We want our own robotic lawn mower for family gardens. People with up to 1,000 m² are tired of mowing, and the garden brands we supply with housings keep asking for a complete machine. It should work ten hours a day and get round the whole lawn every two days. It has to climb 40% slopes, and not run away on one if the power goes. Cutting height goes from 25 to 55 mm and is set from a phone. It stays inside a buried signal wire and must notice when it hits something or is picked up; the blades then have to stand still within 2 seconds. Work to EN 50636-2-107. The owner changes blades with one ordinary tool.

Keep it within 800 x 600 x 320 mm and under 16 kg, because one person carries it to the shed. It lives outdoors and gets hosed down, so IP56. It runs on 36 V, for 1.1 hours per charge. It drives nose first onto our dock, which gives 42 V and 1.5 A from the top of a tongue 110 mm wide and 50 mm thick. The dock is still on paper, so the tongue's height can follow yours.

We'll build 50,000 a year. This is a mid-priced product: cost matters, but not at the price of returns. We're an injection moulder. Our presses can't drive more than four slides in a tool, and assembly is by hand with electric screwdrivers; we have no plastic welding. Buy in anything with windings or balls in it.

**Design reasoning**

## What a day's mowing and a 40% slope demand

**Area.** At 0.5 m/s, a 280 mm cut sweeps 0.5 x 0.28 x 3,600 = 504 m²/h, or 554 m² per 1.1 h charge. Ten cells of 3.6 V and 2.5 Ah hold 90 Wh. At 1.5 A they need about 1.8 h on the dock, so a ten-hour day has about 3.4 runs and 1,900 m². In two days that is 3.8 times the lawn. With random paths about 2% stays uncut. A 200 mm cut would leave about 7%.

**Slope.** I budget 14.1 kg. A 40% slope pulls back with 14.1 x 9.81 x 0.371 = 51 N, and I allow 14 N for rolling in grass. On wheels of 120 mm radius that is 65 x 0.12 / 2 = 3.9 N m each.

**Impact.** At 0.5 m/s the machine carries 0.5 x 14.1 x 0.5² = 1.8 J into a tree.

**Carrying.** With the tail lifted by its bar, the casters carry about 81 N together. The bar's strength under the full 138 N is still to be worked out.

## Choosing the layout

| Question | Chosen | Rejected, and why |
|---|---|---|
| Steering | Two driven rear wheels, two free casters | A steered axle needs another drive and cannot turn on the spot |
| Feeling a bump | Hood floating on four sprung posts | Motor current: a 30 N bump hides behind the 51 N of a slope |
| Cutting | Disc with three swinging blades | A fixed bar puts the rotor's whole 44 J into a stone; a 4 g blade folds back with about 2 J |
| Wheel drive | Motor with 77:1 planetary gearbox | A direct motor would have to give the full 4.5 N m at 40 rpm |
| Sealing | One tub and one lid on a foam cord | Separate sealed boxes multiply cords and cable glands |

The disc sits between casters and driven wheels. Its tips stay 117 mm inside the flanks, which should keep feet away (the standard's foot probe must show it) but leaves an uncut strip along walls.

## Wheels that climb, and stay dry

Each motor gives 4.5 N m rated and 9 N m peak against the 3.9 N m needed. Its 40 rpm gives 0.5 m/s.

The axle runs in two 6001 bearings, 14 mm apart. With two thirds of the weight on the driven wheels, each carries 46 N, 18.5 mm outside the outer bearing. A side force of 28 N at the ground adds 28 x 120 / 14 = 240 N. The outer bearing sees about 350 N, small against its static rating of about 2.4 kN.

A lip seal runs on a stainless sleeve. One nut clamps hub, sleeve, inner rings and spacer against the axle's collar, so no plastic lies in that stack. Cross pins carry the torque: 9 N m across the gearbox's 10 mm shaft is 900 N per shear plane, against 5.6 kN.

Without power, relays short the motor windings. That alone would let the mower creep at an estimated 6 cm/s on 40%, on to the foot of the slope. So each wheel motor carries a brake at its rear, 40 mm across and 24 mm long, which springs close when the power goes. The slope's 51 N asks 51 x 0.12 / 2 = 3.1 N m of each wheel, or 3.1 / 77 = 0.04 N m at the motor. The brake gives 0.1 N m there, which is 7.7 N m at the wheel and stays under the gearbox's peak of 9 N m. Held open, the two draw 8 W. They weigh 0.3 kg; with them the pieces come to about 13.3 kg, which leaves 0.8 kg of the budget for leads and the parts on the boards.

The casters hang on bent 8 mm stems. Tail up, each takes 41 N at a lever of 43 mm: 1.8 N m, or about 35 MPa in the plain rod.

## A disc that rises and stops

The blade motor gives 0.2 N m at 2,400 rpm, which is 50 W, and drives the disc directly. Disc, blades and rotor come to 0.0014 kg m². Stopping in 1.5 s takes 0.0014 x 251 / 1.5 = 0.23 N m on average from the shorted windings.

The motor's cup carries a six-start thread of 48 mm lead. A toothed drum turns round it, driven 4:1 by a worm gear motor. At 8 rpm the cup moves at 8 / 4 x 48 / 60 = 1.6 mm/s, so 40 mm takes 25 s. A single start of 8 mm would take six times as long. A steep thread cannot be trusted to hold under vibration; the worm does that. Bellows seal cup to tub.

## The hood as a feeler

Each post has a stiff spring that leans and a soft one that lets it rise 6 mm. The four give 5 mm at 30 N. Over the full 10 mm they absorb only about 0.3 J of the 1.8 J, so the hood then meets stops on the tub; ribs carry that blow from the bumper to its tabs. Their strength, and the stops', against the other 1.5 J has yet to be calculated. Magnets and Hall boards read lift and bump through the closed lid. The tail bar lifts the tub, not the hood; that needs a tilt sensor, which isn't in the model yet.

## Pieces for a moulding shop

| Pieces | Material | Process, and what it asks |
|---|---|---|
| Hood covers, bumper, arches, skirt | ASA, for sun and rain | Moulded; about 3 to 4 mm walls, screws hidden below |
| Light strip | PC | Moulded in opal |
| Tub, lid, battery cover | PP-GF30 | Moulded; 4 and 3.5 mm walls, drafted bosses |
| Drive housing | PA6-GF30 | Moulded; seal and bearing seats cut in one chucking |
| Motor cup; drum | PBT-GF30; acetal | Moulded; four slides for the cup's thread |
| Wheel and tread | PP, TPE | Tread moulded over the wheel |
| Wheel hub | Aluminium A380 | Die-cast, reamed |
| Axle, seal sleeve | Stainless 303 | Turned |
| Caster stem | Steel S355 | Bent rod, plated |
| Blades | Stainless 420 | Stamped, hardened, ground |
| Pinion | 42CrMo4 | Metal injection moulded |
| Bellows, boots | EPDM | Pressed, stripped off the core |
| Battery case | PC-ABS V0 | Moulded; one tool makes both halves |

Bought in: motors, brakes, bearings, seals, cells, magnets, ultrasonic sensors, vent and connectors. Spot-welding the cells' strips needs a supplier or a welder. Screws into plastic come in three kinds: 3.9 x 13, 2.9 x 9.5 and 2.9 x 8.

## Leads that survive float, stroke and service

The blade motor's lead has a loose loop above the motor for the 40 mm stroke. The hood's lead enters the lid through a sealed connector, with slack for the float. Lid and battery leads have loops, so a hand reaches the plugs before these close. The hood board is potted, because it sits outside the sealed tub.

## Building and opening it

Cup, drum and height drive go into the tub from above; bellows, shield and disc from below. Then come drives, casters, boards, the finished lid, the battery on its hatch, and the wheels. The hood is built upside down, plugged in and snapped onto four balls. In service it pulls off the same way, and the battery comes out from below with eight screws.

## Against the brief

| Target | Verdict |
|---|---|
| 800 x 600 x 320 mm | Met: within 705 x 525 x 291 |
| Under 16 kg | Met: 14.1 kg budget |
| 1,000 m² in two days | To be tested; 3.8 passes calculated |
| 40% slope | Torque met, 3.9 of 4.5 N m; grip on wet grass to be tested, as it needs a friction of about 0.6 |
| No runaway | Holding torque met, 7.7 N m against 3.1 N m on each wheel; grip on wet grass to be tested, also nose down, when the driven wheels carry less; if they slip, tread or weight balance must change |
| Cut 25 to 55 mm, set from a phone | Height met: 20 to 60 mm, motor-driven; the phone link is open, as the model has no radio yet |
| Signal wire | To be tested; three coil boards sense it |
| Bump and lift noticed | To be tested, once the tilt sensor is in |
| Blades still in 2 s | To be tested; 1.5 s estimated |
| EN 50636-2-107, IP56 | To be tested |
| 36 V, 1.1 h | Voltage met; run time to be tested, as the average draw must stay under 90 / 1.1 = 82 W, the brakes' 8 W included |
| Blade change with one tool | Met: a 2.5 mm hex key |
| Dock | Size met: the mouth is 122 x 56.5 mm; contact to be tested, as the height is tight (see below) |
| Four slides, no plastic welding | Welding met: screws, snaps, press fits and glue instead. Slides open: the cup takes four, the other tools' must be counted |
| 50,000 a year, mid-priced | Moulds suit the volume; not costed, so parts and assembly must be priced before release |

Weak spots still open:

- **Dock height.** The contact leaves hang to 136.6 mm above ground. Lifting them 4 mm puts the tongue's top at 140.6, under a mouth edge at 141. The dock must guide the nose closely in height. Mouldings alone can use up that 0.4 mm, so the leaves must hang lower; your dock's guiding is not agreed yet.
- **Screws.** About 100 of the 3.9 mm screws go into each machine. They replace welding, but cost assembly time.
- **Low cuts.** The shield travels with the disc, so at 20 mm its rim is only 22 mm above ground and will touch bumps. At your 25 mm it has 27; if it catches there, the rim must be reshaped.

design.py (build123d, millimetres) builds the pieces and their assembly, and ends with product, the parts list, where each made piece names the folder of its shop programs. Its other words: bodies: what moves as one, the first standing still; joins: how the copies of a body hold; joints: a tree, each at 0 in the pose drawn; stops: copies that meet at the end of a range; loops: pins that close a linkage; couples: gears, screws, belts and cables; rolls: how it runs on the floor; springs: their two ends; cables: drawn only; order: each copy with the way it comes from, and how far; show: about six seconds of the product at work; along: threaded on before the wire is fixed; slings: cloth or cord fast to two bodies; yearly: how many are made in a year; spec: the ratings, loads, sizes and flows of such a product; drives: what moves each axis; unit: two parts of one bought reducer or screw. Part 1 of 4:

FILE: design.py
"""Robotic lawn mower: a sealed chassis with two driven wheels, two casters and a cutting unit, under a floating hood."""
import math
from functools import cache

from build123d import *

# x runs to the tail and z up; the origin is on the ground under the middle of the rear axle.

SIDES = (-1, 1)  # left, right
DRAFT = 1.0
WALL = 3.0
SEAM = 0.4  # between two covers
PRESS, SLIDE, GLUE_GAP = 0.08, 0.1, 0.2  # on the diameter of a moulded seat
BOSS, PILOT, CLEAR = 8.0, 3.0, 4.3  # for thread-forming screws of 3.9
SMALL_BOSS, SMALL_PILOT, SMALL_CLEAR = 6.5, 2.3, 3.2  # and of 2.9
SMALL_DEPTH = 7  # of a pilot under a screw 2.9 x 8
BOARD_T, TAG_T, MOTOR_TAP, SEALING_WASHER_T = 1.6, 0.3, 8, 0.8

# ---------------------------------------------------------------- hood (one half; the other is its mirror)
# Back, row by row: x, height of the apex, crease (y, z, rounding), shoulder (y, z, rounding), y at the foot, blend to the next rows
BACK = [
    (-480, 211, 100, 208, 8, 233, 178, 12, 242, 0),
    (-370, 237, 136, 228, 8, 233, 203, 12, 242, 40),
    (-290, 256, 160, 242, 12, 233, 219, 12, 242, 40),
    (-190, 283, 165, 264, 30, 232, 239, 18, 241, 50),
    (-100, 299, 165, 278, 34, 229, 255, 24, 240, 50),
    (0, 290, 168, 279, 32, 223, 262, 24, 236, 50),
    (100, 269, 166, 272, 30, 213, 254, 22, 228, 50),
    (240, 226, 150, 228, 28, 196, 214, 20, 212, 0),
]
# Nose and tail, station by station: foot (x, y), knee (x, y), edge (x, y, z), crest (x, y), rounding of the edge, blend
OUTLINE = [
    (-461, 0, -457, 0, -456, 0, 214, -424, 0, 5, 90),
    (-454, 118, -450, 116, -449, 115, 214, -421, 96, 5, 16),
    (-242, 273, -241, 268, -240, 267, 221, -228, 236, 5, 20),
    (60, 290, 60, 285, 60, 284, 260, 60, 250, 5, 20),
    (207, 192, 202, 187, 176, 180, 241, 146, 165, 8, 36),
    (216, 0, 211, 0, 186, 0, 238, 152, 0, 8, 130),
]
FOOT_Z, KNEE_Z, CREST_RISE, FORM_TOP = 100, 195, 26, 330
SPLIT_X = 2  # seam between top shell and rear cover
LEDGE_Z = 125  # top of the bumper's flank
# Side views (x, z, rounding) of the shell's front edge and of the seam between light strip and band
SHELL_EDGE = [(-480, 207, 0), (-294, 214, 12), (-226, LEDGE_Z, 0)]
BAND_EDGE = [(-480, 191, 0), (-300, 198, 30), (-240, LEDGE_Z, 0)]
STRIP_TUCK = 1.5  # the strip runs up behind the shell's edge
# Wall of band and strip: foot (x, y), head (x, y), blend
BAND_PLAN = [(-456, 0, -452, 0, 90), (-449, 115, -445, 113, 16), (-290, 235, -289, 227, 20), (-205, 237, -205, 229, 0)]
BAND_Z = (FOOT_Z, 220)
BEVEL_Y, BEVEL_ANGLE = (231.8, 237.5), 7.5  # the facet along the shell's edge on the flank: y of that edge at its head and foot
STRIP_MARK = (13, 20, 1.3)  # wedge in the middle of the strip: half width below and above, depth
STRIP_BEAD = (2.5, 0.5)  # along the strip's lower edge: height, and how far it stands proud
TAPE, TAPE_END_Z = (3.5, 9.5, 2.4), 136  # the lamps behind the strip: lower and upper edge over the band, thickness
STRIP_GATE_X = -450.3  # a land for the gate at the foot of the wedge
# Bumper, station by station (x, y, z): top edge, underside of the bar, head and foot of the pillar, lip, lower edge; inner edge of the trim; blend
BUMPER = [
    ((-487, 0, 162), (-486, 0, 146), (-468, 0, 143), (-469, 0, 84), (-490.9, 0, 75), (-491, 0, 57), (-447, 0, 165), 95),
    ((-481, 139, 162), (-478, 131, 148), (-464, 109, 143), (-465, 110, 84), (-481.5, 137, 76), (-482, 138, 57), (-440, 110, 165), 20),
    ((-449, 162, 162), (-440, 149, 101), (-428, 135, 95), (-428.3, 135.3, 87), (-451, 164, 80), (-452, 165, 55), (-392, 147, 171), 9),
    ((-426, 179, 152), (-421, 168, 108), (-418, 164, 97), (-418.3, 164.3, 88), (-428, 178, 81), (-430, 181, 54), (-370, 163, 161), 12),
    ((-396, 202, 138), (-394.3, 199.3, 114), (-394, 199, 104), (-394.2, 199.2, 96), (-394.6, 199.8, 87), (-396, 202, 54), (-342, 184, 147), 14),
    ((-376, 219, 131), (-376.2, 219.3, 113), (-376.3, 219.5, 104), (-376.4, 219.7, 96), (-376.5, 219.9, 87), (-377, 221, 54), (-324, 198, 136), 12),
    ((-347, 244, 121), (-347.1, 244.2, 111), (-347.2, 244.4, 104), (-347.3, 244.7, 96), (-347.4, 245.1, 87), (-348, 247, 55), (-296, 218, 120), 34),
    ((-280, 249, 123), (-280, 249.2, 112), (-280, 249.4, 104), (-280, 249.8, 96), (-280, 250.3, 87), (-280, 252, 55), (-262, 226, 123), 30),
    ((-155.5, 253, LEDGE_Z), (-156, 253.2, 113), (-156.5, 253.4, 104), (-157, 253.9, 96), (-157.4, 254.5, 87), (-159, 257, 56), (-155, 228, LEDGE_Z), 0),
]
BUMPER_WALLS = (3.3, 3.9, 4.2, 4.0, 3.8, 3.6)  # from the top edge down
TRIM_END_X = -217
MOUTH_HALF, MOUTH_Z = 61, (84.5, 141)
# Wheel arch, station by station: inner edge (x, z), outer edge (x, z), root (x, y, z), blend
ARCH = [
    (-147, 58, -156, 58, -162, 244, 58, 0),
    (-141, 135, -151, 138, -158, 243, 140, 40),
    (-121, 190, -131, 197, -135, 239, 200, 30),
    (-72, 236, -78, 245, -80, 235, 248, 35),
    (5, 253, 6, 264, 6, 229, 267, 40),
    (82, 235, 89, 246, 91, 226, 250, 35),
    (132, 175, 150, 182, 157, 228, 184, 40),
    (134, 73, 153, 73, 161, 231, 73, 0),
]
ARCH_FACE = (253, -0.027, -0.03)  # y of its outer face over the axle at the lower edge, and its slopes along x and z
ARCH_INNER_Y, APRON_Z = 186, 196  # the wall behind the wheel, and its lower edge
SKIRT_PLAN = [(216, 0, 214, 0, 130), (208, 194, 206, 192, 30), (140, 244, 139, 242, 0)]
SKIRT_Z = (75, 128)
BADGE_X, BADGE_D, BADGE_T = -347, 104, 1.2
DRAIN_END_X = -419  # the groove ahead of the badge
RAIN_AT, RAIN_D, RAIN_Z, RAIN_FLOOR_T = (-307, 156), 13.2, 235, 4
RAIN_RING = (8.6, 11.6, 0.4)  # the outer pole, 1.5 from the head of the inner one: bore, outside, thickness
RAIN_TAB, RAIN_EYE = (3.2, 6.2, 8), (1.1, -6.7)  # its tab: width, reach to the bend, length; and the wire's eye
SONAR_Y, SONAR_Z, SONAR_X, SONAR_HOLE, SONAR_D, SONAR_L = 79, 177.5, -449, 20, 15.5, 26
FLOAT = 10  # the hood gives way so far in every level direction, and then meets the chassis
CONSOLE_GAP = FLOAT + 1
BUMP_AT, BUMP_GAP, BIG_MAGNET = [(-222, 0), (130, 88)], 3.5, (10, 5)  # two magnets over the lid show a bump, wherever it turns the hood about
# Fixings inside the hood (x, y)
STRIP_TABS = [((-414, 70), 0), ((-346, 156), -54)]  # screw, and the way that the tab points
DECK_SCREWS = [(-412, 112), (-336, 171)]
DECK_OPENING = [(-404, 99), (-310, 168), (-280, 168)]
DECK_END_X = -322
BAND_FOOT, TRIM_FEET = (-428, 96), [(-456, 86), (-270, 236)]
BAR_TAB_Z, BAR_TAB_END, FLANK_TAB_Z = (145, 149), -421, (102.5, 106.5)
LEDGE_FOOT, LEDGE_WELL = (-182, 241), (14, 9, 52)  # the well of this screw stands out under the bumper: outside, bore, end
ARCH_SCREW_X, ARCH_SCREW_Y, ARCH_SHELF_Z = (-52, -18, 24, 66), 176, 240
SKIRT_FEET, SKIRT_TAB_Z, SKIRT_OPENING = [(170, 203), (184, 190)], (70.5, 74.5), [(100, 178), (178, 178), (197, 159)]
SHELL_RIBS = (-195, -50)
CONTACT_AT, CONTACT_Z, CONTACT_W, CONTACT_T, CONTACT_BEND_R = (-424, 44), 176, 10, 0.8, 2.4
CONTACT_BAR, CONTACT_SCREW_Y, CONTACT_EYE = (8, 29), 10.5, (8.5, 1.6)  # its foot; the wire's eye lies so far behind the screws
CONTACT_PATH = [(14, 90), (18, 62), (32, 55), (4, 0)]  # straights, and the bend after each
HOOD_BOARD, HOOD_BOARD_AT, HOOD_BOARD_HOLES = (20, 72), (-421, 0, 196.5), [(-5, -30), (-5, 30)]
RESIN_Z, RESIN_WALL_Z = 203, 204.5  # the board is potted in a well of the deck

# ---------------------------------------------------------------- chassis
TUB_PLAN, TUB_CORNER = [(-385, 112), (-320, 160), (165, 160)], 30
TUB_WALL, TUB_DRAFT, LID_WALL = 4, 1.5, 3.5
BAY_Z, FLOOR_Z, RAMP_X, RIM_Z = 86, 108, (-66, -50), 168  # undersides of the rear bay and of the front floor
CORD_D, GROOVE_W, GROOVE_DEPTH, RIM_W = 5, 5.6, 6, 8.3
LID_SCREWS = [(-396.8, 55), *[(x, 171.8) for x in (-290, -200, -110, -48, 48, 125)], (176.8, 105), (176.8, 30)]
FRONT_STOP_Y, SIDE_STOP_X = (86, 104), (-170, -126)  # where the hood meets the tub
HATCH, HATCH_GROOVE = (101, 221), (1.5, 6, 3.4)  # under the battery; land, width and depth of the groove in its cover
HATCH_SCREWS = [(37, 60), (66, 125), (136, 125), (179, 62)]
HANDLE_X, HANDLE_TOP, HANDLE_NOTCH = (191, 207), 102, (77, 118)  # the carrying bar at the tail; half width and top of the skirt's notch for it
CLIPS = [(x, y, 124, d) for x in (-222, -100) for y, d in ((-128, 3.5), (128, 3.5), (-100, 5.5))]  # forks that hold leads: x, y, z and diameter of the lead
DECK_Z = 186  # top of the lid
CUTTER_HOOD = (-253, -67, 83, 245)  # raised parts of the lid: x from, x to, half width, top
CONSOLE, KEY_STEP = (28, 88, 62, 268), (60, 158, 61, 228)
VENT_AT, VENT_SEAT = (-20, 100), 2  # the lid is this thick under its nut
BULKHEAD_AT, BULKHEAD_D, BULKHEAD_FLAT, PLUG_OUTLET = (-345, 40), 13, 5.7, (34, 28)  # SP13 socket of the hood's lead, M13 x 1; reach and height of its plug's outlet
SPEAKER_AT, SPEAKER_EARS, EAR_T = (-20, -100), [(-24.5, 0), (24.5, 0)], 1.5
GASKET, GASKET_SEAT = (35, 40, 1.5), 1  # foam over the speaker: bore, outside, thickness; and the room that it has
MAIN_BOARD, MAIN_AT = (130, 200), (3, 0, 152)
MAIN_HOLES = [(-41, -93), (-41, 93), (-50, 21), (37, -93), (37, 0), (37, 93)]
COIL_BOARD, COIL_HOLE = (24, 44), 17
COILS = [(-362, -48, 120), (-362, 48, 120), (115, 132, 98)]  # wire sensors
HALL_BOARD, HALL_HOLE = (46, 16), 18.5
KEY_BOARD, KEY_HOLES, KEYS_X = (51, 76), [(x, y) for x in (-21.8, 21.8) for y in (-22, 22)], 58
KEY_AT, KEY_D, KEY_BAR, KEYPAD_H = [(7, y) for y in (-24, 0, 24)], 14, (-11, 6, 60), 6  # keys, light bar (x, width, length)
STOP_X, STOP_KEY, STOP_TRAVEL, STOP_FRAME_H, STOP_SCREW_Y = 124, (50, 70), 4, 17, 51
STOP_MAGNET_SUNK = 0.3
STOP_WINDOW, STOP_POCKET = 0.8, 3.5  # the frame's room round the key, which when pressed at an edge rocks on its far flange until its stem lands
STOP_SPRING_Y, STOP_SPRING = 25, (0.7, 10, 19, 29, 6)  # wire, outside, fitted and free length, coils
CELL_D, CELL_L, CELL_PITCH, CELLS = 18.6, 65, 19, 10
PACK_X, PACK, PACK_HALF, CELL_X = 102, (98, 196), 12.7, -10
PACK_SCREWS = [(x, s * 104) for x in (-34, 14) for s in SIDES]
LINK_W, LINK_T, LINK_L, TAB_L = 8, 0.3, CELL_PITCH + 8, 13
GUARD_BOARD, GUARD_X, GUARD_HOLE = (20, 160), 36.5, 47.5  # the pack's protection board
# Hood posts; heights from the top of the lid
POSTS = [(-255, -105), (-255, 105), (80, -125), (80, 125)]
WELL_DEPTH, LIFT, BALL_Z, BALL_D, SOCKET_D, SOCKET_H = 24, 6, 52, 12, 16, 14
SOCKET_EAR, SOCKET_EAR_Z = 16.5, (-2, 1)  # its screws from the ball's centre
SOCKET_TURNS = dict(zip(POSTS, (45, -45, 0, 0)))  # the ears of the front ones stand askew, clear of the lid in a bump at a corner
BEND_SPRING, BEND_Z = (2.2, 14, 26, 26, 7), 10  # the four give 5 mm to a bump of 30 N
LIFT_SPRING = (1.0, 20, 21, 32, 5)
BUMP = 20  # degrees that a post leans when the hood has used its float

# ---------------------------------------------------------------- wheels; lengths along the axle run out from the tub's pad
AXLE_Z, PAD_Y, WHEEL_TURN = 120, 170, 2
TYRE_Z, TREAD_R, RIM_R, LUGS = (31, 76), 115, 109.5, 20
RING_R, SNAP_R, WEB_Z, DISH_R = (93, 99.3), 88, 56, (20, 83)
HUB_Z, HUB_FLANGE_R, HUB_PILOT_R, HUB_SCREWS = (53, 64.5), 35, 16.5, (29.5, 5, 54)  # the wheel's metal hub; radius, count and start of its screws
SNAP_Z, TONGUE_W, WHEEL_PIN_L = 64.5, 12, 24  # the cover hooks under a bead of the wheel
PETALS, PETAL, PETAL_FLOOR, PETAL_DEPTH = 5, [(7, 19), (22, 63), (11, 85)], [(3, 25), (16, 62), (8, 78)], 10
GEAR_RATIO, GEARBOX, WHEEL_MOTOR, WHEEL_BRAKE, GEARBOX_PCD = 77, (52, 55), (48, 57), (40, 24), 45  # diameter and length
FLANGE, FLANGE_T, FLANGE_SCREW, NOSE_END = 62, 4, 24, 50.5
AXLE_D, AXLE_BEARINGS, AXLE_SEAL_Z, AXLE_END, AXLE_THREAD_Z = 12, (17, 31), 42, 77.5, 63.5
COUPLING, COUPLING_PIN_Z, MOTOR_SHAFT_D = (17, 3, 15), 9, 10  # the axle's socket: diameter, mouth, floor
CIRCLIP_GROOVE, CIRCLIP_T = (29.4, 1.3), 1.2  # DIN 472 for a bore of 28
AXLE_BEARING, AXLE_SEAL, SLEEVE_FLANGE = (12, 28, 8), (16, 30, 7), (20, 2)  # 6001 and DIN 3760
AXLE_PLAY, SEAL_OVER, FLOATING = 0.04, 0.2, 0.5  # off the axle beyond its bearings; a seal's rubber over its H8 bore; beside a floating bearing
CASTER_AT, CASTER_R, CASTER_HALF, TRAIL, CASTER_SCREW_R = (-347, 103), 44, 23, 28, 23
CASTER_DISH, CASTER_GROOVES, CASTER_SCREW_SEAT = (35, 32.5, 2), 16, 5.5  # in the cap's side: radius of rim and floor, depth
STEM_D, STEM_BEND, STEM_KNEE_Z, STEM_SIDE, TOWER_TOP = 8, 10, 88, 33, 136
CASTER_BEARINGS, COLLAR_H, SPACER_H = (-14.5, 6.5), 3, 14

# ---------------------------------------------------------------- cutting unit, drawn at a cut of 50
CUTTER_X, CUT_Z, STROKE, CUT_R = -150, 50, (-30, 10), 140
BLADE, BLADE_PIVOT_R, BLADE_HOLE, BLADE_BEVEL = (45, 18, 0.8), 105, 6.2, 20
# Disc, blades and rotor come to 0.0014 kg m2; with its windings shorted the motor stops them from 2400 rpm within 1.5 s
DISC_R, DISC_T, DISC_Z, HUB_SEAT_Z, HUB_PCD, HUB_PIN_Z, HUB_TOP = 113, 2.6, 51.8, 61, 32, 72.5, 77
BLADE_WASHER_T, BLADE_NUT_SEAT, BLADE_NUT_FLATS = 0.8, 3, 7
CUP_R, CUP_Z, STOP_RING_Z, KEY_W = 42, (79, 210), 155.5, 6
THREAD_DEPTH, THREAD_PITCH, STARTS, THREAD_Z, NUT_Z = 3, 8, 6, (161.5, 206.5), 175
LEAD = THREAD_PITCH * STARTS
BLADE_MOTOR, BLADE_MOTOR_Z, BLADE_MOTOR_PCD, SHIELD_SCREW_R = (58, 62), 88, 40, 35
DOME_R, DOME_Z, DOME_SCREW_R = 73, 121.5, 67
MODULE, DRUM_TEETH, PINION_TEETH, GEAR_Z, DRUM_R = 1.5, 80, 20, (174, 182), 48.4
GEAR_CENTRES = MODULE * (DRUM_TEETH + PINION_TEETH) / 2
DRUM_WEB_Z, COVER_Z, HEIGHT_MOTOR_Z = 176.5, 182.3, 189
HOME_MAGNET_R, HOME_BOARD = 53, (60.5, 189)
WORM_BOX, WORM_END, WORM_MOTOR, ENCODER_L = (46, 32, 25), 14.5, (24.4, 31), 11.5  # the bought height motor
HEIGHT_MOTOR_HOLES = [(x, y) for x in (-25, 8) for y in (-9, 9)]
BELLOWS_R, BELLOWS_T, BELLOWS_WAVES, SQUEEZED = (47, 56.5), 1.2, 4, 1.6

# Sockets on the main board (x, y from its middle); the battery's hangs under it, over the hatch
SOCKETS = {
    "hood": (-57, -84), "left motor": (-57, -58), "bump 1": (-57, -30), "blade motor": (-57, 0), "height motor": (-57, 33), "right motor": (-57, 58), "home": (-57, 86),
    "speaker": (57, -78), "battery": (58, -22), "keys": (57, 20), "stop": (57, 46), "coil 3": (57, 68), "bump 2": (57, 86),
    "coil 1": (-24, -94), "post 1": (-6, -94), "post 3": (12, -94), "coil 2": (-24, 94), "post 2": (-6, 94), "post 4": (12, 94),
}
SOCKET_TOP, POWER_SOCKET_TOP = BOARD_T + 7, BOARD_T + 9.9  # where a lead leaves its plug
HALL_CHIP, HALL_SOCKET, COIL_SOCKET, KEY_SOCKET = (0, -3), (10, 0), (0, 8.5), (0, 12)
# Where the leads are soldered to the hood board
HOOD_PADS = {"main": (3.5, -12), "sonar 1": (5, -24), "sonar 2": (5, 24), "dock minus": (6, 0), "dock plus": (6, 5), "tape minus": (-6.5, 8), "tape plus": (-6.5, 12),
             "rain 1": (2, -32), "ring 1": (6.5, -32), "rain 2": (2, 32), "ring 2": (6.5, 32)}
HOOD_LEADS = {"main": 5.5, "sonar": 3, "dock": 2.2, "tape": 1.2, "rain": 1.4, "ring": 1.4}  # their diameters
GUARD_PAD_X, GUARD_POLE, GUARD_LEAD = -7.5, (5, 77), (2, -68)  # on the protection board: the row of sense wires, the poles, the pack's lead


# ================================================================ sketches and features that recur
def lean(height, draft=DRAFT):
    return height * math.tan(math.radians(draft))


def mirrored(points):
    """Each (x, y) on the left and on the right."""
    return [(x, s * y) for x, y in points for s in SIDES]


def around(r, count, start=0):
    return [(r * math.cos(a := math.radians(start + 360 * k / count)), r * math.sin(a)) for k in range(count)]


def polygon(points, radii=()):
    """A face through points in space; radii round its corners."""
    face = Face(Wire.make_polygon(points))
    for point, r in zip(points, radii):
        if r:
            face = face.fillet_2d(r, [min(face.vertices(), key=lambda v: (Vector(v) - Vector(point)).length)])
    return face


def half_section(*corners):
    """The sketch of a round piece: corners (r, z) or (r, z, radius)."""
    return polygon([(c[0], 0, c[1]) for c in corners], [c[2] if len(c) > 2 else 0 for c in corners])


def spun(*corners):
    return Solid.revolve(half_section(*corners), 360, Axis.Z)


def outline(points, r, z, grow=0.0):
    """A convex plan with corners of radius r, at height z, grown all round."""
    way = math.copysign(1, sum(a[0] * b[1] - a[1] * b[0] for a, b in zip(points, points[1:] + points[:1])))
    corners = []
    for a, b, c in zip(points[-1:] + points[:-1], points, points[1:] + points[:1]):
        m, n = (Vector(q[1] - p[1], p[0] - q[0]).normalized() * way for p, q in ((a, b), (b, c)))
        corners.append(Vector(*b, z) + (m + n) * (grow / (1 + m.dot(n))))
    return polygon(corners, [r + grow] * len(points) if r else ())


def box_plan(x0, x1, y0, y1):
    return [(x0, y0), (x1, y0), (x1, y1), (x0, y1)]


def centred(w, length):
    return box_plan(-w / 2, w / 2, -length / 2, length / 2)


def whole(half):
    """A plan from its right half."""
    return list(half) + [(x, -y) for x, y in half[::-1]]


def pad(points, root, tip, r=0.0, grow=0.0, draft=DRAFT, edge=0.0):
    """A drafted prism that has this plan at its root and narrows to its tip, whose edge may be rounded."""
    solid = Solid.make_loft([outline(points, r, root, grow).outer_wire(), outline(points, r, tip, grow - lean(abs(tip - root), draft)).outer_wire()], ruled=True)
    return solid.fillet(edge, [e for e in solid.edges() if abs(e.center().Z - tip) < 1e-3]) if edge else solid


def rod(d, z0, z1, at=(0, 0)):
    return Solid.make_cylinder(d / 2, abs(z1 - z0), Plane((*at, min(z0, z1))))


def peg(d, root, tip, at=(0, 0), draft=DRAFT / 2 + 0.1):
    """A drafted boss or core pin, d across at its tip."""
    return Solid.make_cone(d / 2 + lean(abs(tip - root), draft), d / 2, abs(tip - root), Plane((*at, root), z_dir=(0, 0, tip - root)))


def pilot_hole(d, mouth, floor, at=(0, 0)):
    """A long cored hole for a thread-forming screw, d across a little way in."""
    return peg(d + 0.1 - 2 * lean(abs(floor - mouth), 0.5), mouth, floor, at, 0.5)


def cross_hole(d, z, length=60):
    return Solid.make_cylinder(d / 2, length, Plane((-length / 2, 0, z), z_dir=(1, 0, 0)))


def gusset(r0, r1, root, tip, t=2.0, low=1.0):
    """A drafted rib along x that stands at r0 and runs out toward r1."""
    way = math.copysign(1, tip - root)
    thin = t - 2 * lean(abs(tip - root), 0.6)
    return Solid.make_loft([outline(box_plan(r0, r1, -t / 2, t / 2), 0, root - way * low).outer_wire(), outline(box_plan(r0, r0 + 1.5, -thin / 2, thin / 2), 0, tip).outer_wire()], ruled=True)


def gear_outline(teeth, z, backlash=0.35):
    """Involute teeth of 20 degrees, one of them on +x; each flank is the arc through three of its points."""
    pitch, angle = MODULE * teeth / 2, math.radians(20)
    base, root, tip = pitch * math.cos(angle), pitch - 1.25 * MODULE, pitch + MODULE

    def flank(k, side, r):
        roll = math.acos(min(base / r, 1))
        a = 2 * math.pi * k / teeth + side * ((math.pi * MODULE - backlash) / (4 * pitch) + math.tan(angle) - angle - math.tan(roll) + roll)
        return r * math.cos(a), r * math.sin(a), z

    edges, low = [], max(base, root)
    for k in range(teeth):
        for side in SIDES:
            edges.append(Edge.make_three_point_arc(*[flank(k, side, r) for r in (low, pitch, tip)]))
            if low > root:
                edges.append(Edge.make_line(flank(k, side, root), flank(k, side, low)))
        edges += [Edge.make_line(flank(k, -1, tip), flank(k, 1, tip)), Edge.make_line(flank(k, 1, root), flank(k + 1, -1, root))]
    return Face(Wire(edges))


def thread_ridge(section, z0, z1, lead=LEAD):
    """A right-hand ridge whose middle rises from z0 on +x to z1; section: (r, half height) at foot and crest."""
    (r0, h0), (r1, h1) = section
    path = Edge.make_helix(lead, z1 - z0, r0, (0, 0, z0))
    return Solid.sweep(half_section((r0, z0 - h0), (r1, z0 - h1), (r1, z0 + h1), (r0, z0 + h0)), Wire([path]), is_frenet=True)


def waves(inner, outer, z0, z1, count):
    """The middle line of a bellows' folds."""
    return [((inner, outer)[k % 2], z0 + (z1 - z0) * k / (2 * count)) for k in range(2 * count + 1)]


def thickened(line, t):
    """The two faces of a wall along a line of (r, z) that rises: inner, outer."""
    net = [[Vector(r, y, z) for y in (0, 1)] for r, z in line]
    return [[(row[0].X, row[0].Z) for row in inset(net, s * t / 2)] for s in (-1, 1)]


# ================================================================ sculpted forms
def spans(points, cuts, closed=False, merge=False):
    """A polygon with rounded corners as Bezier spans, each a list of (index, index, share) between two of its points. merge: roundings may meet."""
    count, out, ends = len(points), [], []
    for i in range(count if closed else count - 1):
        j = (i + 1) % count
        a, b, length = cuts[i], cuts[j], (points[j] - points[i]).length
        meet = merge and a + b > 0.8 * length
        k = 1 / (a + b) if meet else min(1 / length, 0.8 / max(a + b, 1e-9))
        ends.append(((i, j, a * k), (i, j, 1 - b * k), meet))
    for i, (start, end, meet) in enumerate(ends):
        if cuts[i]:
            out.append([ends[i - 1][1], (i, i, 0), start])
        if not meet:
            out.append([start, end])
    return out


def weave(rows, cuts, blends, closed=False, lead=0):
    """The control net of a smooth skin through rows of points: cuts round the corners of each row, blends those from row to row.
    Gives the net and the index ranges of its patches along and across."""
    def join(parts):
        marks, ranges = [parts[0][0]], []
        for part in parts:
            ranges.append(range(len(marks) - 1, len(marks) + len(part) - 1))
            marks += part[1:]
        return marks, ranges

    rows, fine = [[Vector(p) for p in row] for row in rows], []
    for row, cut in zip(rows, cuts):
        marks, across = join(spans(row, cut))
        fine.append([row[i] + (row[j] - row[i]) * t for i, j, t in marks])
    marks, along = join(spans([row[lead] for row in rows], blends, closed, merge=True))
    return [[p + (q - p) * t for p, q in zip(fine[i], fine[j])] for i, j, t in marks], along, across


def inset(net, depth):
    """The net moved against its normals, mitred at the corners."""
    closed = (net[0][0] - net[-1][0]).length < 1e-6

    def legs(line, k, loop=False):
        ends = [(k - 1, k), (k, k + 1)] if 0 < k < len(line) - 1 else [(-2, -1), (0, 1)] if loop else [(0, 1)] if k == 0 else [(-2, -1)]
        return [line[b] - line[a] for a, b in ends]

    def moved(i, j):
        normals = [u.cross(v).normalized() for u in legs([row[j] for row in net], i, closed) for v in legs(net[i], j)]
        mean = sum(normals, Vector()).normalized()
        return net[i][j] - mean * (depth * len(normals) / sum(mean.dot(n) for n in normals))

    return [[moved(i, j) for j in range(len(net[0]))] for i in range(len(net))]


def patches(net, along, across):
    return [Face.make_bezier_surface([[net[i][j] for j in cols] for i in rows]) for rows in along for cols in across]


def rim(lines, ranges):
    """Faces between two or three lines of control points."""
    return [Face.make_bezier_surface([[line[i] for line in lines] for i in part]) for part in ranges]


def sheet(net, along, across, back, rounds=(0, 0)):
    """The solid between a net and its back; rounds: how far its first and last long edges are rounded off on the front."""
    front, faces = [list(row) for row in net], []
    for (edge, inner), cut in zip(((0, 1), (-1, -2)), rounds):
        for row in front:
            row[edge] += (row[inner] - row[edge]).normalized() * cut
        corner = [a[edge] + (b[edge] - a[edge]) * (0.15 if edge else 0) for a, b in zip(net, back)]  # the lower one starts with draft
        lines = [[row[edge] for row in front], *[corner] * bool(cut), [row[edge] for row in back]]
        faces += rim(lines, along)
        if cut:
            faces += [Face(Wire([Edge.make_bezier(front[k][edge], corner[k], back[k][edge]), Edge.make_line(back[k][edge], front[k][edge])])) for k in (0, -1)]
    for k in (0, -1):
        faces += rim([front[k], back[k]], across)
    return Solid(Shell(patches(front, along, across) + patches(back, along, across) + faces))


def curves(line, ranges):
    return [Edge.make_bezier(*[line[i] for i in part]) for part in ranges]


def both(half):
    """Stations of one side, preceded by their mirror images; half[0] lies on the centre line."""
    return [[(x, -y, z) for x, y, z in row] for row in half[:0:-1]] + list(half)


def twice(values):
    return list(values[:0:-1]) + list(values)


@cache
def back_form(depth=0):
    """The hood's back and flanks, depth under the outside."""
    rows, cuts = [], []
    for x, apex, crease_y, crease_z, crease_r, y, z, shoulder_r, foot, _ in BACK:
        half = [(x, foot, FOOT_Z - 10), (x, y, z), (x, crease_y, crease_z)]
        rows.append([(x, -y, z) for x, y, z in half] + [(x, 0, apex)] + half[::-1])
        cuts.append([0, shoulder_r, crease_r, 95, crease_r, shoulder_r, 0])
    net, along, across = weave(rows, cuts, [row[-1] for row in BACK], lead=3)
    net = [[Vector(p.X, q.Y, q.Z) if i in (0, len(net) - 1) else q for p, q in zip(a, b)] for i, (a, b) in enumerate(zip(net, inset(net, depth)))]
    for row in net:
        row[0], row[-1] = (Vector(p.X, p.Y, FOOT_Z - 10) for p in (row[0], row[-1]))
    sills = [Edge.make_line(net[k][0], net[k][-1]) for k in (0, -1)]
    caps = [Face(Wire(curves(net[k], across) + [sills[k]])) for k in (0, -1)]
    floor = Face(Wire(curves([row[0] for row in net], along) + curves([row[-1] for row in net], along) + sills))
    return Solid(Shell(patches(net, along, across) + caps + [floor]))


def ends_form(depth):
    """The hood's nose and tail, depth under the outside."""
    half = [[(fx, fy, FOOT_Z), (kx, ky, KNEE_Z), (x, y, z), (cx, cy, z + CREST_RISE), (cx, cy, FORM_TOP)] for fx, fy, kx, ky, x, y, z, cx, cy, _, _ in OUTLINE]
    cuts = twice([[0, 20 if row[0] > 100 else 4, row[-2], 0, 0] for row in OUTLINE])
    net, along, across = weave(both(half)[1:], cuts[1:], twice([row[-1] for row in OUTLINE])[1:], closed=True, lead=2)
    net = [[Vector(row[0].X, row[0].Y, FOOT_Z - depth), *row[1:-1], Vector(row[-1].X, row[-1].Y, FORM_TOP)] for row in inset(net, -depth)]
    return Solid(Shell(patches(net, along, across) + [Face(Wire(curves([row[k] for row in net], along))) for k in (0, -1)]))


@cache
def hood_form(depth=0):
    return back_form(depth) & ends_form(depth)


def hood_z(x, y, depth=WALL):
    """How high the hood's back is there, depth under its outside."""
    return max(point.Z for point, _ in back_form(depth).find_intersection_points(Axis((x, y, 0), (0, 0, 1))))


def wall_form(plan, heights, depth=0):
    """What lies within a U-shaped wall, depth under its face; an inner form runs on past the foot."""
    half = [[(fx, fy, heights[0]), (hx, hy, heights[1])] for fx, fy, hx, hy, _ in plan]
    net, along, across = weave(both(half), [[0, 0]] * (2 * len(half) - 1), twice([row[-1] for row in plan]))
    net = [[Vector(p.X, p.Y, z) for p, z in zip(row, (heights[0] - depth, heights[1]))] for row in inset(net, math.copysign(depth, plan[0][0]))]
    sills = [Edge.make_line(net[0][k], net[-1][k]) for k in (0, 1)]
    caps = [Face(Wire(curves([row[k] for row in net], along) + [sills[k]])) for k in (0, 1)]
    return Solid(Shell(patches(net, along, across) + caps + rim([net[0], net[-1]], across)))


def bumper_net(share=0.0, more=0.0):
    """The bumper's face, or a share of its wall and so much more further in."""
    net, along, across = weave(both([row[:6] for row in BUMPER]), [[0, 0, 0, 0, 6, 0]] * (2 * len(BUMPER) - 1), twice([row[-1] for row in BUMPER]))
    walls = [*BUMPER_WALLS[:4], *[BUMPER_WALLS[4]] * 3, BUMPER_WALLS[5]]
    return [[p + (q - p) * (wall * share + more) for p, q, wall in zip(a, b, walls)] for a, b in zip(net, inset(net, 1))], along, across


def trim_form(above, below):
    """The trim's ribbon inside the bumper's top edge, between two heights over and under its face."""
    net, along, _ = bumper_net()
    inner = weave(both([(row[0], row[6]) for row in BUMPER]), [[0, 0]] * (2 * len(BUMPER) - 1), twice([row[-1] for row in BUMPER]))[0]
    ribbon = [[Vector(b[0].X, b[0].Y, a[0].Z), c[1]] for a, b, c in zip(net, bumper_net(1, 2 * SEAM)[0], inner)]
    up, down = ([[p + Vector(0, 0, dz) for p in row] for row in ribbon] for dz in (above, -below))
    down = [[outer + (inner - outer).normalized() * (2 if abs(outer.Y) > 120 else 0.04), inner] for outer, inner in down]  # clear of the bar, which slopes in at the corners
    return sheet(up, along, [range(2)], down)


def arch_net():
    def face(x, z):
        return x, ARCH_FACE[0] + ARCH_FACE[1] * x + ARCH_FACE[2] * (z - ARCH[0][1]), z

    rows = [[face(ix, iz), face(ox, oz), (x, y, z), (x, ARCH_INNER_Y + lean(z - ARCH_SHELF_Z), z)] for ix, iz, ox, oz, x, y, z, _ in ARCH]
    return weave(rows, [[0, 4, 0, 0]] * len(ARCH), [row[-1] for row in ARCH], lead=2)


def wheel_well(side, gap=SEAM):
    """What lies under an arch's roof, and so much beyond it."""
    net, along, _ = arch_net()
    line = [Vector(row[-1].X, side * (ARCH_INNER_Y - 4), row[-1].Z) for row in inset(net, gap)]
    face = Face(Wire(curves(line, along) + [Edge.make_line(line[0], line[-1])]))
    return Solid.extrude(face, (0, side * 100, 0))


def side_view(*corners):
    """An outline (x, z, rounding), drawn right across the mower."""
    points = [Vector(x, -300, z) for x, z, _ in corners]
    edges = []
    for part in spans(points, [r for *_, r in corners], closed=True):
        marks = [points[i] + (points[j] - points[i]) * t for i, j, t in part]
        edges.append(Edge.make_bezier(*marks) if len(marks) == 3 else Edge.make_line(*marks))
    return Solid.extrude(Face(Wire(edges)), (0, 600, 0))


def under(edge, lift=0.0):
    """All that lies under and ahead of an edge of the nose."""
    (x0, z0, _), (x1, z1, r), (x2, z2, _) = edge
    x3, z3 = x2 + (x2 - x1) / 5, z2 + (z2 - z1) / 5
    return side_view((x0, z0 + lift, 0), (x1 + lift / 2, z1 + lift, r), (x3 + lift * 1.3, z3, 0), (x0, z3, 0))


def edge_z(edge, x):
    """The height of an edge of the nose, along its straight part."""
    (x0, z0, _), (x1, z1, _), _ = edge
    return z0 + (z1 - z0) * (x - x0) / (x1 - x0)


# ================================================================ hood
def strip_pad(x):
    """Underside and top of a screw's pad on a tab of the strip."""
    return edge_z(SHELL_EDGE, x) + STRIP_TUCK - 3.2, edge_z(SHELL_EDGE, x) + STRIP_TUCK + 0.4


def deck_pad(x):
    """Underside and top of a screw's pad on the band's deck."""
    return edge_z(BAND_EDGE, x) - WALL - 0.7, edge_z(BAND_EDGE, x) + 0.7


def hood_cover(bosses, posts, magnet, inside=()):
    """The hood's skin with hanging bosses (x, y, tip, diameter, pilot), the collars and bosses of two ball sockets, and the stem of a magnet (x, y, tip)."""
    mouth, floor = (DECK_Z + BALL_Z + z for z in (SOCKET_EAR_Z[1], SOCKET_H / 2))
    (*stem, end), (d, high) = magnet, BIG_MAGNET
    bosses = [*bosses, *[(x + u, y + v, mouth, BOSS, PILOT) for x, y in posts for u, v in around(SOCKET_EAR, 2, SOCKET_TURNS[x, y] - 90)]]
    pegs = [peg(size, hood_z(x, y) + 8, tip, (x, y)) for x, y, tip, size, _ in bosses] + [peg(SOCKET_D + 4, hood_z(*at) + 10, mouth, at) for at in posts]
    room = hood_form(WALL).cut(*pegs, peg(d + 4, hood_z(*stem) + 5, end, stem), *inside)
    holes = [pilot_hole(pilot, tip, hood_z(x, y) - 0.3, (x, y)) for x, y, tip, _, pilot in bosses]
    holes += [peg(d + GLUE_GAP, end, end + high, stem), peg(d - 2.6, end + high, FORM_TOP - 40, stem) & back_form(WALL - 0.3)]
    for at in posts:
        holes += [peg(SOCKET_D, mouth, floor, at), peg(SOCKET_D - 1.6, mouth + 1, FORM_TOP - 40, at) & back_form(WALL - 0.3)]
    return (hood_form() - room).cut(*holes)


def bump_magnets():
    return [(*at, top + BUMP_GAP) for at, top in zip(BUMP_AT, (CUTTER_HOOD[3], DECK_Z))]


def shell_bevel(side):
    head, foot = (Vector(x, side * y, z) for (x, z, _), y in zip(SHELL_EDGE[1:], BEVEL_Y))
    along = (foot - head) / 10
    across = Vector(-along.Z, 0, along.X).normalized() * 12 + Vector(0, side * lean(12, BEVEL_ANGLE), 0)
    return Solid.extrude(polygon([head - along - across / 2, foot + along - across / 2, foot + along + across, head - along + across]), (0, side * 10, 0))


def seam_x(z):
    return SPLIT_X + lean(z - 275)


@cache
def make_top_shell():
    bosses = [(x, y, strip_pad(x)[1], SMALL_BOSS, SMALL_PILOT) for x, y in mirrored([at for at, _ in STRIP_TABS])]
    bosses += [(x, y, deck_pad(x)[1], BOSS, PILOT) for x, y in mirrored(DECK_SCREWS)]
    bosses += [(x, y, ARCH_SHELF_Z + WALL, BOSS, PILOT) for x, y in mirrored([(x, ARCH_SCREW_Y) for x in ARCH_SCREW_X[:2]])]
    ribs = [pad(box_plan(x - 1.2, x + 1.2, -150, 150), 295, 245, draft=0.6) - back_form(WALL + 7) for x in SHELL_RIBS]
    seats = [peg(RAIN_D + 6, RAIN_Z + 10, RAIN_Z - RAIN_FLOOR_T, at) for at in mirrored([RAIN_AT])]
    width, reach, _ = RAIN_TAB
    with BuildPart() as shell:
        add(hood_cover(bosses, POSTS[:2], bump_magnets()[0], ribs + seats))
        add(side_view((-500, LEDGE_Z + SEAM, 0), (seam_x(LEDGE_Z), LEDGE_Z + SEAM, 0), (seam_x(FORM_TOP), FORM_TOP, 0), (-500, FORM_TOP, 0)), mode=Mode.INTERSECT)
        add([under(SHELL_EDGE).cut(*[rod(BOSS + 2, 180, 230, at) for at in mirrored(DECK_SCREWS)]), *[wheel_well(s) for s in SIDES]], mode=Mode.SUBTRACT)
        add([shell_bevel(s) for s in SIDES], mode=Mode.SUBTRACT)
        recess = peg(BADGE_D + 2 * SEAM, 260, 220, (BADGE_X, 0)) + pad(box_plan(DRAIN_END_X, BADGE_X, -0.9, 0.9), 245, 220, draft=0.6)
        add(recess - back_form(BADGE_T + 0.1), mode=Mode.SUBTRACT)
        with Locations(*mirrored([RAIN_AT])):  # dimples of the rain electrodes
            add(spun((0, RAIN_Z - 5), (SMALL_CLEAR / 2, RAIN_Z - 5), (SMALL_CLEAR / 2, RAIN_Z), (RAIN_D / 2, RAIN_Z), (RAIN_D / 2 + 2, RAIN_Z + 8), (0, RAIN_Z + 8)), mode=Mode.SUBTRACT)
            add(pad(box_plan(reach, reach + 1.2, -width / 2 - 0.2, width / 2 + 0.2), RAIN_Z - 5, RAIN_Z + 8, draft=-0.6), mode=Mode.SUBTRACT)  # for the ring's tab
    return shell.part


def make_rain_ring():
    """The outer pole of a rain sensor; its tab goes down through the dimple's floor."""
    (bore, outside, t), (width, reach, length) = RAIN_RING, RAIN_TAB
    with BuildPart() as pole:
        with BuildSketch(Plane.XZ):
            with BuildLine():
                foot = Line((outside / 2 - 1, t / 2), (reach, t / 2))
                bend = JernArc(foot @ 1, (1, 0), 1.5 * t, -90)
                PolarLine(bend @ 1, length, direction=bend % 1)
            trace(line_width=t)
        extrude(amount=width / 2, both=True)
        add(ring(bore, outside, t))
        add(cross_hole(*RAIN_EYE), mode=Mode.SUBTRACT)
    return pole.part


def make_badge():
    with BuildPart() as badge:
        add(peg(BADGE_D, 260, 220, (BADGE_X, 0)))
        add(back_form(), mode=Mode.INTERSECT)
        add(back_form(BADGE_T), mode=Mode.SUBTRACT)
    return badge.part


@cache
def make_rear_cover():
    bosses = [(x, y, ARCH_SHELF_Z + WALL, BOSS, PILOT) for x, y in mirrored([(x, ARCH_SCREW_Y) for x in ARCH_SCREW_X[2:]])]
    sill = SKIRT_Z[1] + SEAM
    with BuildPart() as cover:
        add(hood_cover(bosses, POSTS[2:], bump_magnets()[1]))
        add(side_view((seam_x(sill) + SEAM, sill, 0), (250, sill, 0), (250, FORM_TOP, 0), (seam_x(FORM_TOP) + SEAM, FORM_TOP, 0)), mode=Mode.INTERSECT)
        add([wheel_well(s) for s in SIDES], mode=Mode.SUBTRACT)
        add(pad(box_plan(CONSOLE[0], KEY_STEP[1], -CONSOLE[2], CONSOLE[2]), 300, 236, r=12, grow=CONSOLE_GAP), mode=Mode.SUBTRACT)
    return cover.part

def make_light_strip():
    (low, high, depth), (bead, proud) = STRIP_MARK, STRIP_BEAD
    with BuildPart() as strip:
        add([wall_form(BAND_PLAN, BAND_Z, proud) & under(SHELL_EDGE, STRIP_TUCK), wall_form(BAND_PLAN, BAND_Z) & under(BAND_EDGE, bead)])
        for s in SIDES:  # the wedge, with a crease down its middle
            wedge = polygon([(-470, s * y, z) for y, z in ((0.7, 194), (low, 194), (high + 2, 214), (0.3, 214))])
            add(Solid.extrude(wedge, (30, 0, 0)) - wall_form(BAND_PLAN, BAND_Z, depth), mode=Mode.SUBTRACT)
        add(pad(box_plan(STRIP_GATE_X, STRIP_GATE_X + 2.5, -6, 6), 190, 195.5, draft=0.6))
        add([under(BAND_EDGE, SEAM), wall_form(BAND_PLAN, (BAND_Z[0], BAND_Z[1] + 1), WALL), side_view((-480, 90, 0), (-190, 90, 0), (-190, LEDGE_Z + SEAM, 0), (-480, LEDGE_Z + SEAM, 0))], mode=Mode.SUBTRACT)
        for (x, y), way in STRIP_TABS:
            for s in SIDES:
                foot, top = strip_pad(x)
                tab = Location((x, s * y, 0), (0, 0, s * way)) * pad(box_plan(-45, 6, -6, 6), top + 1, foot, r=4)
                add([tab & wall_form(BAND_PLAN, BAND_Z, WALL / 2) & under(SHELL_EDGE, STRIP_TUCK), rod(SMALL_BOSS, top - 1, top, (x, s * y))])
                add(rod(SMALL_CLEAR, foot, top, (x, s * y)), mode=Mode.SUBTRACT)
    return strip.part


def resin_room():
    """The inside of the hood board's well."""
    return Pos(HOOD_BOARD_AT[:2]) * pad(centred(*HOOD_BOARD), RESIN_WALL_Z, 190, 2, 1.5) - under(BAND_EDGE)


def board_pegs():
    x, _, z = HOOD_BOARD_AT
    return [peg(d, 191.5, tip, (x + dx, y)) for dx, y in HOOD_BOARD_HOLES for d, tip in ((5.5, z), (SMALL_CLEAR - 0.3, z + BOARD_T))]


@cache
def band_body():
    """The sensor band before its two sensor holes."""
    deck_under = [(x, edge_z(BAND_EDGE, x) - WALL, 0) for x in (-480, DECK_END_X)]
    room = wall_form(BAND_PLAN, BAND_Z, WALL) & side_view(*deck_under, (DECK_END_X, 215, 0), (-210, 215, 0), (-210, 90, 0), (-480, 90, 0))
    with BuildPart() as band:
        add(wall_form(BAND_PLAN, BAND_Z) & under(BAND_EDGE))
        add([room, pad(whole(DECK_OPENING), 210, 180, r=10)], mode=Mode.SUBTRACT)
        add(trim_form(SEAM, 80), mode=Mode.SUBTRACT)
        # The deck behind the band and all that it carries
        for at in mirrored(DECK_SCREWS):
            add(rod(10, *deck_pad(at[0]), at))
            add(rod(CLEAR, 180, 205, at), mode=Mode.SUBTRACT)
        middle = edge_z(BAND_EDGE, BAND_FOOT[0]) - WALL / 2
        with Locations(*mirrored([BAND_FOOT])):
            add(peg(BOSS, middle, BAR_TAB_Z[1]))
            add([rod(PILOT, BAR_TAB_Z[1], BAR_TAB_Z[1] + 16), peg(3.6, middle + 3, BAR_TAB_Z[1] + 18)], mode=Mode.SUBTRACT)
        with Locations(*mirrored([(CONTACT_AT[0], CONTACT_AT[1] + s * CONTACT_SCREW_Y) for s in SIDES])):
            add(peg(SMALL_BOSS + 0.5, middle, CONTACT_Z))
            add(pilot_hole(SMALL_PILOT, CONTACT_Z, middle - 1), mode=Mode.SUBTRACT)
        add(Pos(HOOD_BOARD_AT[:2]) * pad(centred(*HOOD_BOARD), middle + 0.5, RESIN_WALL_Z, 2, 3.7) - resin_room())
        add(board_pegs())
    return band.part


def sonar_holes():
    return [Solid.make_cylinder(SONAR_HOLE / 2, 46, Plane((SONAR_X - 40, s * SONAR_Y, SONAR_Z), z_dir=(1, 0, 0))) for s in SIDES]


def make_sensor_band():
    with BuildPart() as band:
        add(band_body())
        add(sonar_holes(), mode=Mode.SUBTRACT)
    return band.part


def make_sonar_ring():
    bore, grip = SONAR_D / 2 + 0.05, SONAR_HOLE / 2 - 0.05
    with BuildPart() as ring:
        revolve(half_section((bore, 0), (grip - 0.6, 0), (grip, -0.6), (grip, -4.6), (grip + 1.5, -4.6), (grip + 1.5, -6.4), (bore, -6.4)), Axis.Z)
    return ring.part


def make_front_trim():
    with BuildPart() as trim:
        add(trim_form(0, WALL))
        add(side_view((-500, 100, 0), (TRIM_END_X, 100, 0), (TRIM_END_X, 200, 0), (-500, 200, 0)), mode=Mode.INTERSECT)
        for at, tip, root in zip(TRIM_FEET, (BAR_TAB_Z[1], FLANK_TAB_Z[1]), (162.5, 121.5)):
            with Locations(*mirrored([at])):
                add(peg(BOSS, root, tip))
                add(rod(PILOT, tip, root - 1), mode=Mode.SUBTRACT)
    return trim.part


@cache
def bumper_body():
    """The bumper before its mouth is opened."""
    net, along, across = bumper_net()
    with BuildPart() as bumper:
        add(sheet(net, along, across, bumper_net(1)[0], rounds=(7, 4)))
        for s in SIDES:  # screw tabs
            tabs = [([(-467, 75), (BAR_TAB_END, 84), (BAR_TAB_END, 106), (-467, 93.5)], BAR_TAB_Z), (box_plan(-278, -262, 228, 247.5), FLANK_TAB_Z), (box_plan(LEDGE_FOOT[0] - 10, LEDGE_FOOT[0] + 10, 231, 251), FLANK_TAB_Z)]
            add([pad([(x, s * y) for x, y in plan], *z, r=2) for plan, z in tabs])
            for root, end in ((73.4, 84.7), (87, 102.4)):  # ribs that carry a bump from the bar to the tab's end
                rib = pad([(-480, s * root), (BAR_TAB_END - 2, s * end), (BAR_TAB_END - 2, s * (end + 2.4)), (-480, s * (root + 2.4))], BAR_TAB_Z[0] + 1.5, BAR_TAB_Z[1] + 7, draft=0.6)
                add(rib - side_view((-490, 140, 0), (-467, 140, 0), (-467, 146, 0), (-490, 153, 0)))
        (x, y), (outside, bore, end) = LEDGE_FOOT, LEDGE_WELL
        for s in SIDES:
            add([peg(outside, FLANK_TAB_Z[0] + 1, end, (x, s * y)), pad(box_plan(x - 2.5, x + 2.5, s * (y + bore / 2), s * 251), FLANK_TAB_Z[0] + 1, 88, draft=0.6)])
            add(peg(bore, end, FLANK_TAB_Z[0], (x, s * y)), mode=Mode.SUBTRACT)
        add([rod(CLEAR, BAR_TAB_Z[0], BAR_TAB_Z[1] + 1, at) for at in mirrored([BAND_FOOT, TRIM_FEET[0]])], mode=Mode.SUBTRACT)
        add([rod(CLEAR, *FLANK_TAB_Z, at) for at in mirrored([TRIM_FEET[1], LEDGE_FOOT])], mode=Mode.SUBTRACT)
    return bumper.part


def mouth():
    """The opening for the dock's tongue, drafted for a slide that draws forward."""
    sides = [polygon([(x, y, z) for y, z in box_plan(-MOUTH_HALF - g, MOUTH_HALF + g, MOUTH_Z[0] - g, MOUTH_Z[1] + g)]).outer_wire() for x, g in ((-474, 0.1), (-456, -0.2))]
    return Solid.make_loft(sides, ruled=True)


def make_bumper():
    with BuildPart() as bumper:
        add(bumper_body())
        add(mouth(), mode=Mode.SUBTRACT)
    return bumper.part


@cache
def make_right_arch():
    net, along, across = arch_net()
    ledge = LEDGE_Z - SEAM
    with BuildPart() as arch:
        add(sheet(net, along, across, inset(net, -WALL)))
        add(pad(box_plan(-200, -130, 150, 253), 50, ledge - WALL, draft=2), mode=Mode.SUBTRACT)  # beside the bumper only the flange runs on
        add(pad([(TRIM_END_X + SEAM, 224), (-157.2, 224), (-157.2, 242), (-153.6, 248.9), (TRIM_END_X + SEAM, 247)], ledge - WALL, ledge))
        # Fixings
        add(peg(BOSS, ledge - 1, FLANK_TAB_Z[1], LEDGE_FOOT))
        add(rod(PILOT, FLANK_TAB_Z[1], ledge - WALL, LEDGE_FOOT), mode=Mode.SUBTRACT)
        valance = [outline(box_plan(-66 - g, 79 + g, ARCH_INNER_Y - 0.8 + g, ARCH_INNER_Y + 2), 0, z).outer_wire() for z, g in ((ARCH_SHELF_Z, 0), (272, 0.7))]
        apron = pad(box_plan(-170, 190, ARCH_INNER_Y + 0.4, ARCH_INNER_Y + 3.8), 272, APRON_Z, draft=0.55)
        add([wall & wheel_well(1, -WALL / 2) for wall in (Solid.make_loft(valance, ruled=True), apron)])
        add(pad(box_plan(-60, 74, ARCH_SCREW_Y - 7, ARCH_INNER_Y), ARCH_SHELF_Z, ARCH_SHELF_Z + WALL, r=1))
        add(pad([(159.6, 179), (191, 179), (191, 195), (175, 211), (159.6, 211)], *SKIRT_TAB_Z[::-1]))
        add([rod(CLEAR, ARCH_SHELF_Z, ARCH_SHELF_Z + WALL, (x, ARCH_SCREW_Y)) for x in ARCH_SCREW_X] + [rod(CLEAR, *SKIRT_TAB_Z, at) for at in SKIRT_FEET], mode=Mode.SUBTRACT)
    return arch.part


def make_left_arch():
    with BuildPart() as arch:
        add(make_right_arch().mirror(Plane.XZ))
    return arch.part


def make_rear_skirt():
    top, foot = SKIRT_Z[1], SKIRT_TAB_Z[1]
    with BuildPart() as skirt:
        add(wall_form(SKIRT_PLAN, SKIRT_Z))
        add([wall_form(SKIRT_PLAN, (SKIRT_Z[0], top - WALL), WALL), *[wheel_well(s) for s in SIDES]], mode=Mode.SUBTRACT)
        add([pad(whole(SKIRT_OPENING), 60, top + 1), pad(box_plan(190, 240, -HANDLE_NOTCH[0], HANDLE_NOTCH[0]), 60, HANDLE_NOTCH[1], grow=1, edge=8)], mode=Mode.SUBTRACT)
        with Locations(*mirrored(SKIRT_FEET)):
            add(peg(BOSS, top - 1, foot))
            add([rod(PILOT, foot, foot + 16), peg(3.6, top + 1, foot + 18)], mode=Mode.SUBTRACT)
    return skirt.part


def make_charge_contact():
    """A leaf over the mouth: the dock's tongue runs under its ramp and lifts it by 4 mm, with 4 N. The origin lies between its two screws."""
    reach, eye = CONTACT_EYE
    with BuildPart() as contact:
        with BuildSketch(Plane.XZ):
            with BuildLine():
                last = Line((reach + 3, -CONTACT_T / 2), (0, -CONTACT_T / 2))
                for length, angle in CONTACT_PATH:
                    last = PolarLine(last @ 1, length, direction=last % 1)
                    if angle:
                        last = JernArc(last @ 1, last % 1, CONTACT_BEND_R + CONTACT_T / 2, angle)
            trace(line_width=CONTACT_T)
        extrude(amount=CONTACT_W / 2, both=True)
        with BuildSketch():
            RectangleRounded(*CONTACT_BAR, 2)
        extrude(amount=-CONTACT_T)
        add([rod(eye, -1, 1, (reach, 0)), *[rod(SMALL_CLEAR, -1, 1, at) for at in mirrored([(0, CONTACT_SCREW_Y)])]], mode=Mode.SUBTRACT)
    return contact.part


# ================================================================ hood posts; the origin is on top of the lid
# Each end of a bending spring is screwed onto a spigot and grips it; the spigot's moulded thread lies between the coils
SPIGOT_D, SPIGOT_L = BEND_SPRING[1] - 2 * BEND_SPRING[0] + PRESS, 7
SPIGOT_PITCH, SPIGOT_RIDGE = (BEND_SPRING[2] - 2 * BEND_SPRING[0]) / BEND_SPRING[4], ((4.7, 0.9), (5.4, 0.4))  # radius and half height at foot and crest
STUD_Z, CAP_GROOVE = BEND_Z + BEND_SPRING[2], 1.15
STUD_FLANGE_R, CAP_NECK_R, CAP_BEAD = 9.5, 11.55, (12.4, 5.4)  # where the boot holds on; radius and underside of the bead
BOOT_T, BOOT_GRIP, BOOT_LIP = 1.0, 0.6, (7.6, 1.2)  # wall; how far its cuffs are stretched; inner radius and thickness of the lips at its head
BOOT_FOOT_R, BOOT_HEAD_R = (r - BOOT_GRIP + BOOT_T / 2 for r in (CAP_BEAD[0], STUD_FLANGE_R))
BOOT_LINE = [(BOOT_FOOT_R, 3), (BOOT_FOOT_R, 7), *waves(10.2, 14.6, 6, STUD_Z - 2, 5)[1:], (BOOT_HEAD_R, STUD_Z), (BOOT_HEAD_R, STUD_Z + 3 + BOOT_LIP[1])]


def spigot_thread(z):
    """One turn, rising from z."""
    return thread_ridge(SPIGOT_RIDGE, z, z + SPIGOT_PITCH, SPIGOT_PITCH)


def plunger_body():
    """The plunger before its thread."""
    foot, pocket = -WELL_DEPTH, (8 + GLUE_GAP) / 2
    with BuildPart() as plunger:
        revolve(half_section((pocket, foot), (11.5, foot), (11.5, foot + 3), (7.1, foot + 3), (6.8, BEND_Z), (SPIGOT_D / 2, BEND_Z), (SPIGOT_D / 2, BEND_Z + SPIGOT_L), (SPIGOT_D / 2 - 0.6, BEND_Z + 8),
                             (0, BEND_Z + 8), (0, BEND_Z + 5.5), (3.2, BEND_Z + 5.5), (3.6, foot + 3), (pocket, foot + 3)), Axis.Z)
    return plunger.part


def make_plunger():
    with BuildPart() as plunger:
        add([plunger_body(), spigot_thread(BEND_Z + SPIGOT_PITCH)])
    return plunger.part


def post_cap_body():
    """The cap before its bead."""
    sleeve = 3 + LIFT - WELL_DEPTH  # its end stops the plunger's foot
    with BuildPart() as cap:
        with BuildSketch():
            Circle(16.5)
            SlotCenterToCenter(2 * HALL_HOLE, 10)
        extrude(amount=3)
        add([peg(16.9, 0, sleeve), rod(2 * CAP_NECK_R, 3, 7)])
        add(spun((0, sleeve), (7.25, sleeve), (7.1, 0), (7.1, 3), (8.6, 3), (8.7, 7), (0, 7)), mode=Mode.SUBTRACT)
        revolve(half_section(*box_plan(12.9, 14.95, 0, CAP_GROOVE)), Axis.Z, mode=Mode.SUBTRACT)  # O-ring 26 x 1.5
        with Locations((-HALL_HOLE, 0), (HALL_HOLE, 0)):
            Hole(SMALL_CLEAR / 2)
    return cap.part


def make_post_cap():
    r, z = CAP_BEAD
    with BuildPart() as cap:
        add(post_cap_body())
        revolve(half_section((CAP_NECK_R, z), (r, z), (r, z + 0.5), (CAP_NECK_R, 7)), Axis.Z)
    return cap.part


def make_ball_stud():
    neck = 4
    with BuildPart() as stud:
        revolve(half_section((0, STUD_Z - 8), (SPIGOT_D / 2 - 0.6, STUD_Z - 8), (SPIGOT_D / 2, STUD_Z - SPIGOT_L), (SPIGOT_D / 2, STUD_Z), (STUD_FLANGE_R, STUD_Z + 0.1), (STUD_FLANGE_R, STUD_Z + 2.9),
                             (5.6, STUD_Z + 3), (neck, BALL_Z - 7), (neck, BALL_Z), (0, BALL_Z)), Axis.Z)
        with Locations((0, 0, BALL_Z)):
            Sphere(BALL_D / 2)
        add(spigot_thread(STUD_Z - 2 * SPIGOT_PITCH))
        add(stud_core(), mode=Mode.SUBTRACT)
    return stud.part


def stud_core():
    return peg(4.8, STUD_Z - 20, BALL_Z + 2.5)


def make_post_boot():
    """Its foot hooks under the cap's bead, and two lips at its head take the stud's flange between them."""
    (inner, outer), (lip, t) = thickened(BOOT_LINE, BOOT_T), BOOT_LIP
    with BuildPart() as boot:
        revolve(half_section(*outer, *inner[::-1]), Axis.Z)
        fillet(boot.edges().filter_by(GeomType.CIRCLE).filter_by_position(Axis.Z, 8, STUD_Z - 3), 0.5)
        revolve(half_section(*box_plan(CAP_NECK_R - BOOT_GRIP, BOOT_FOOT_R, 3, CAP_BEAD[1])), Axis.Z)
        for z in (STUD_Z - t, STUD_Z + 3):
            revolve(half_section(*box_plan(lip, BOOT_HEAD_R + BOOT_T / 2, z, z + t)), Axis.Z)
    return boot.part


def make_ball_socket():
    """About the ball's centre; two screws hold it in the hood."""
    half, r, (low, high) = SOCKET_H / 2, SOCKET_D / 2, SOCKET_EAR_Z
    with BuildPart() as socket:
        revolve(half_section((7.1, -half), (r - 0.2, -half), (r, low), (r, high), (r - 0.2, half), (2.5, half), (2.5, 0), (5.4, 0), (5.4, -2.9)), Axis.Z)
        add(pad(centred(10, 2 * SOCKET_EAR + 10), low, high, 4))
        add([rod(10.8, low, 0), rod(5, 0, half), *[rod(CLEAR, low, high, at) for at in mirrored([(0, SOCKET_EAR)])]], mode=Mode.SUBTRACT)
        Sphere(BALL_D / 2 + 0.02, mode=Mode.SUBTRACT)
    return socket.part


def coil(wire, outside, length, *_):
    with BuildPart() as spring:
        with BuildSketch():
            Circle(outside / 2)
            Circle(outside / 2 - wire, mode=Mode.SUBTRACT)
        extrude(amount=length)
    return spring.part


def make_bending_spring():
    return coil(*BEND_SPRING)


def make_lift_spring():
    return coil(*LIFT_SPRING)


def make_stop_spring():
    return coil(*STOP_SPRING)


# ================================================================ chassis
PLAN = whole(TUB_PLAN)
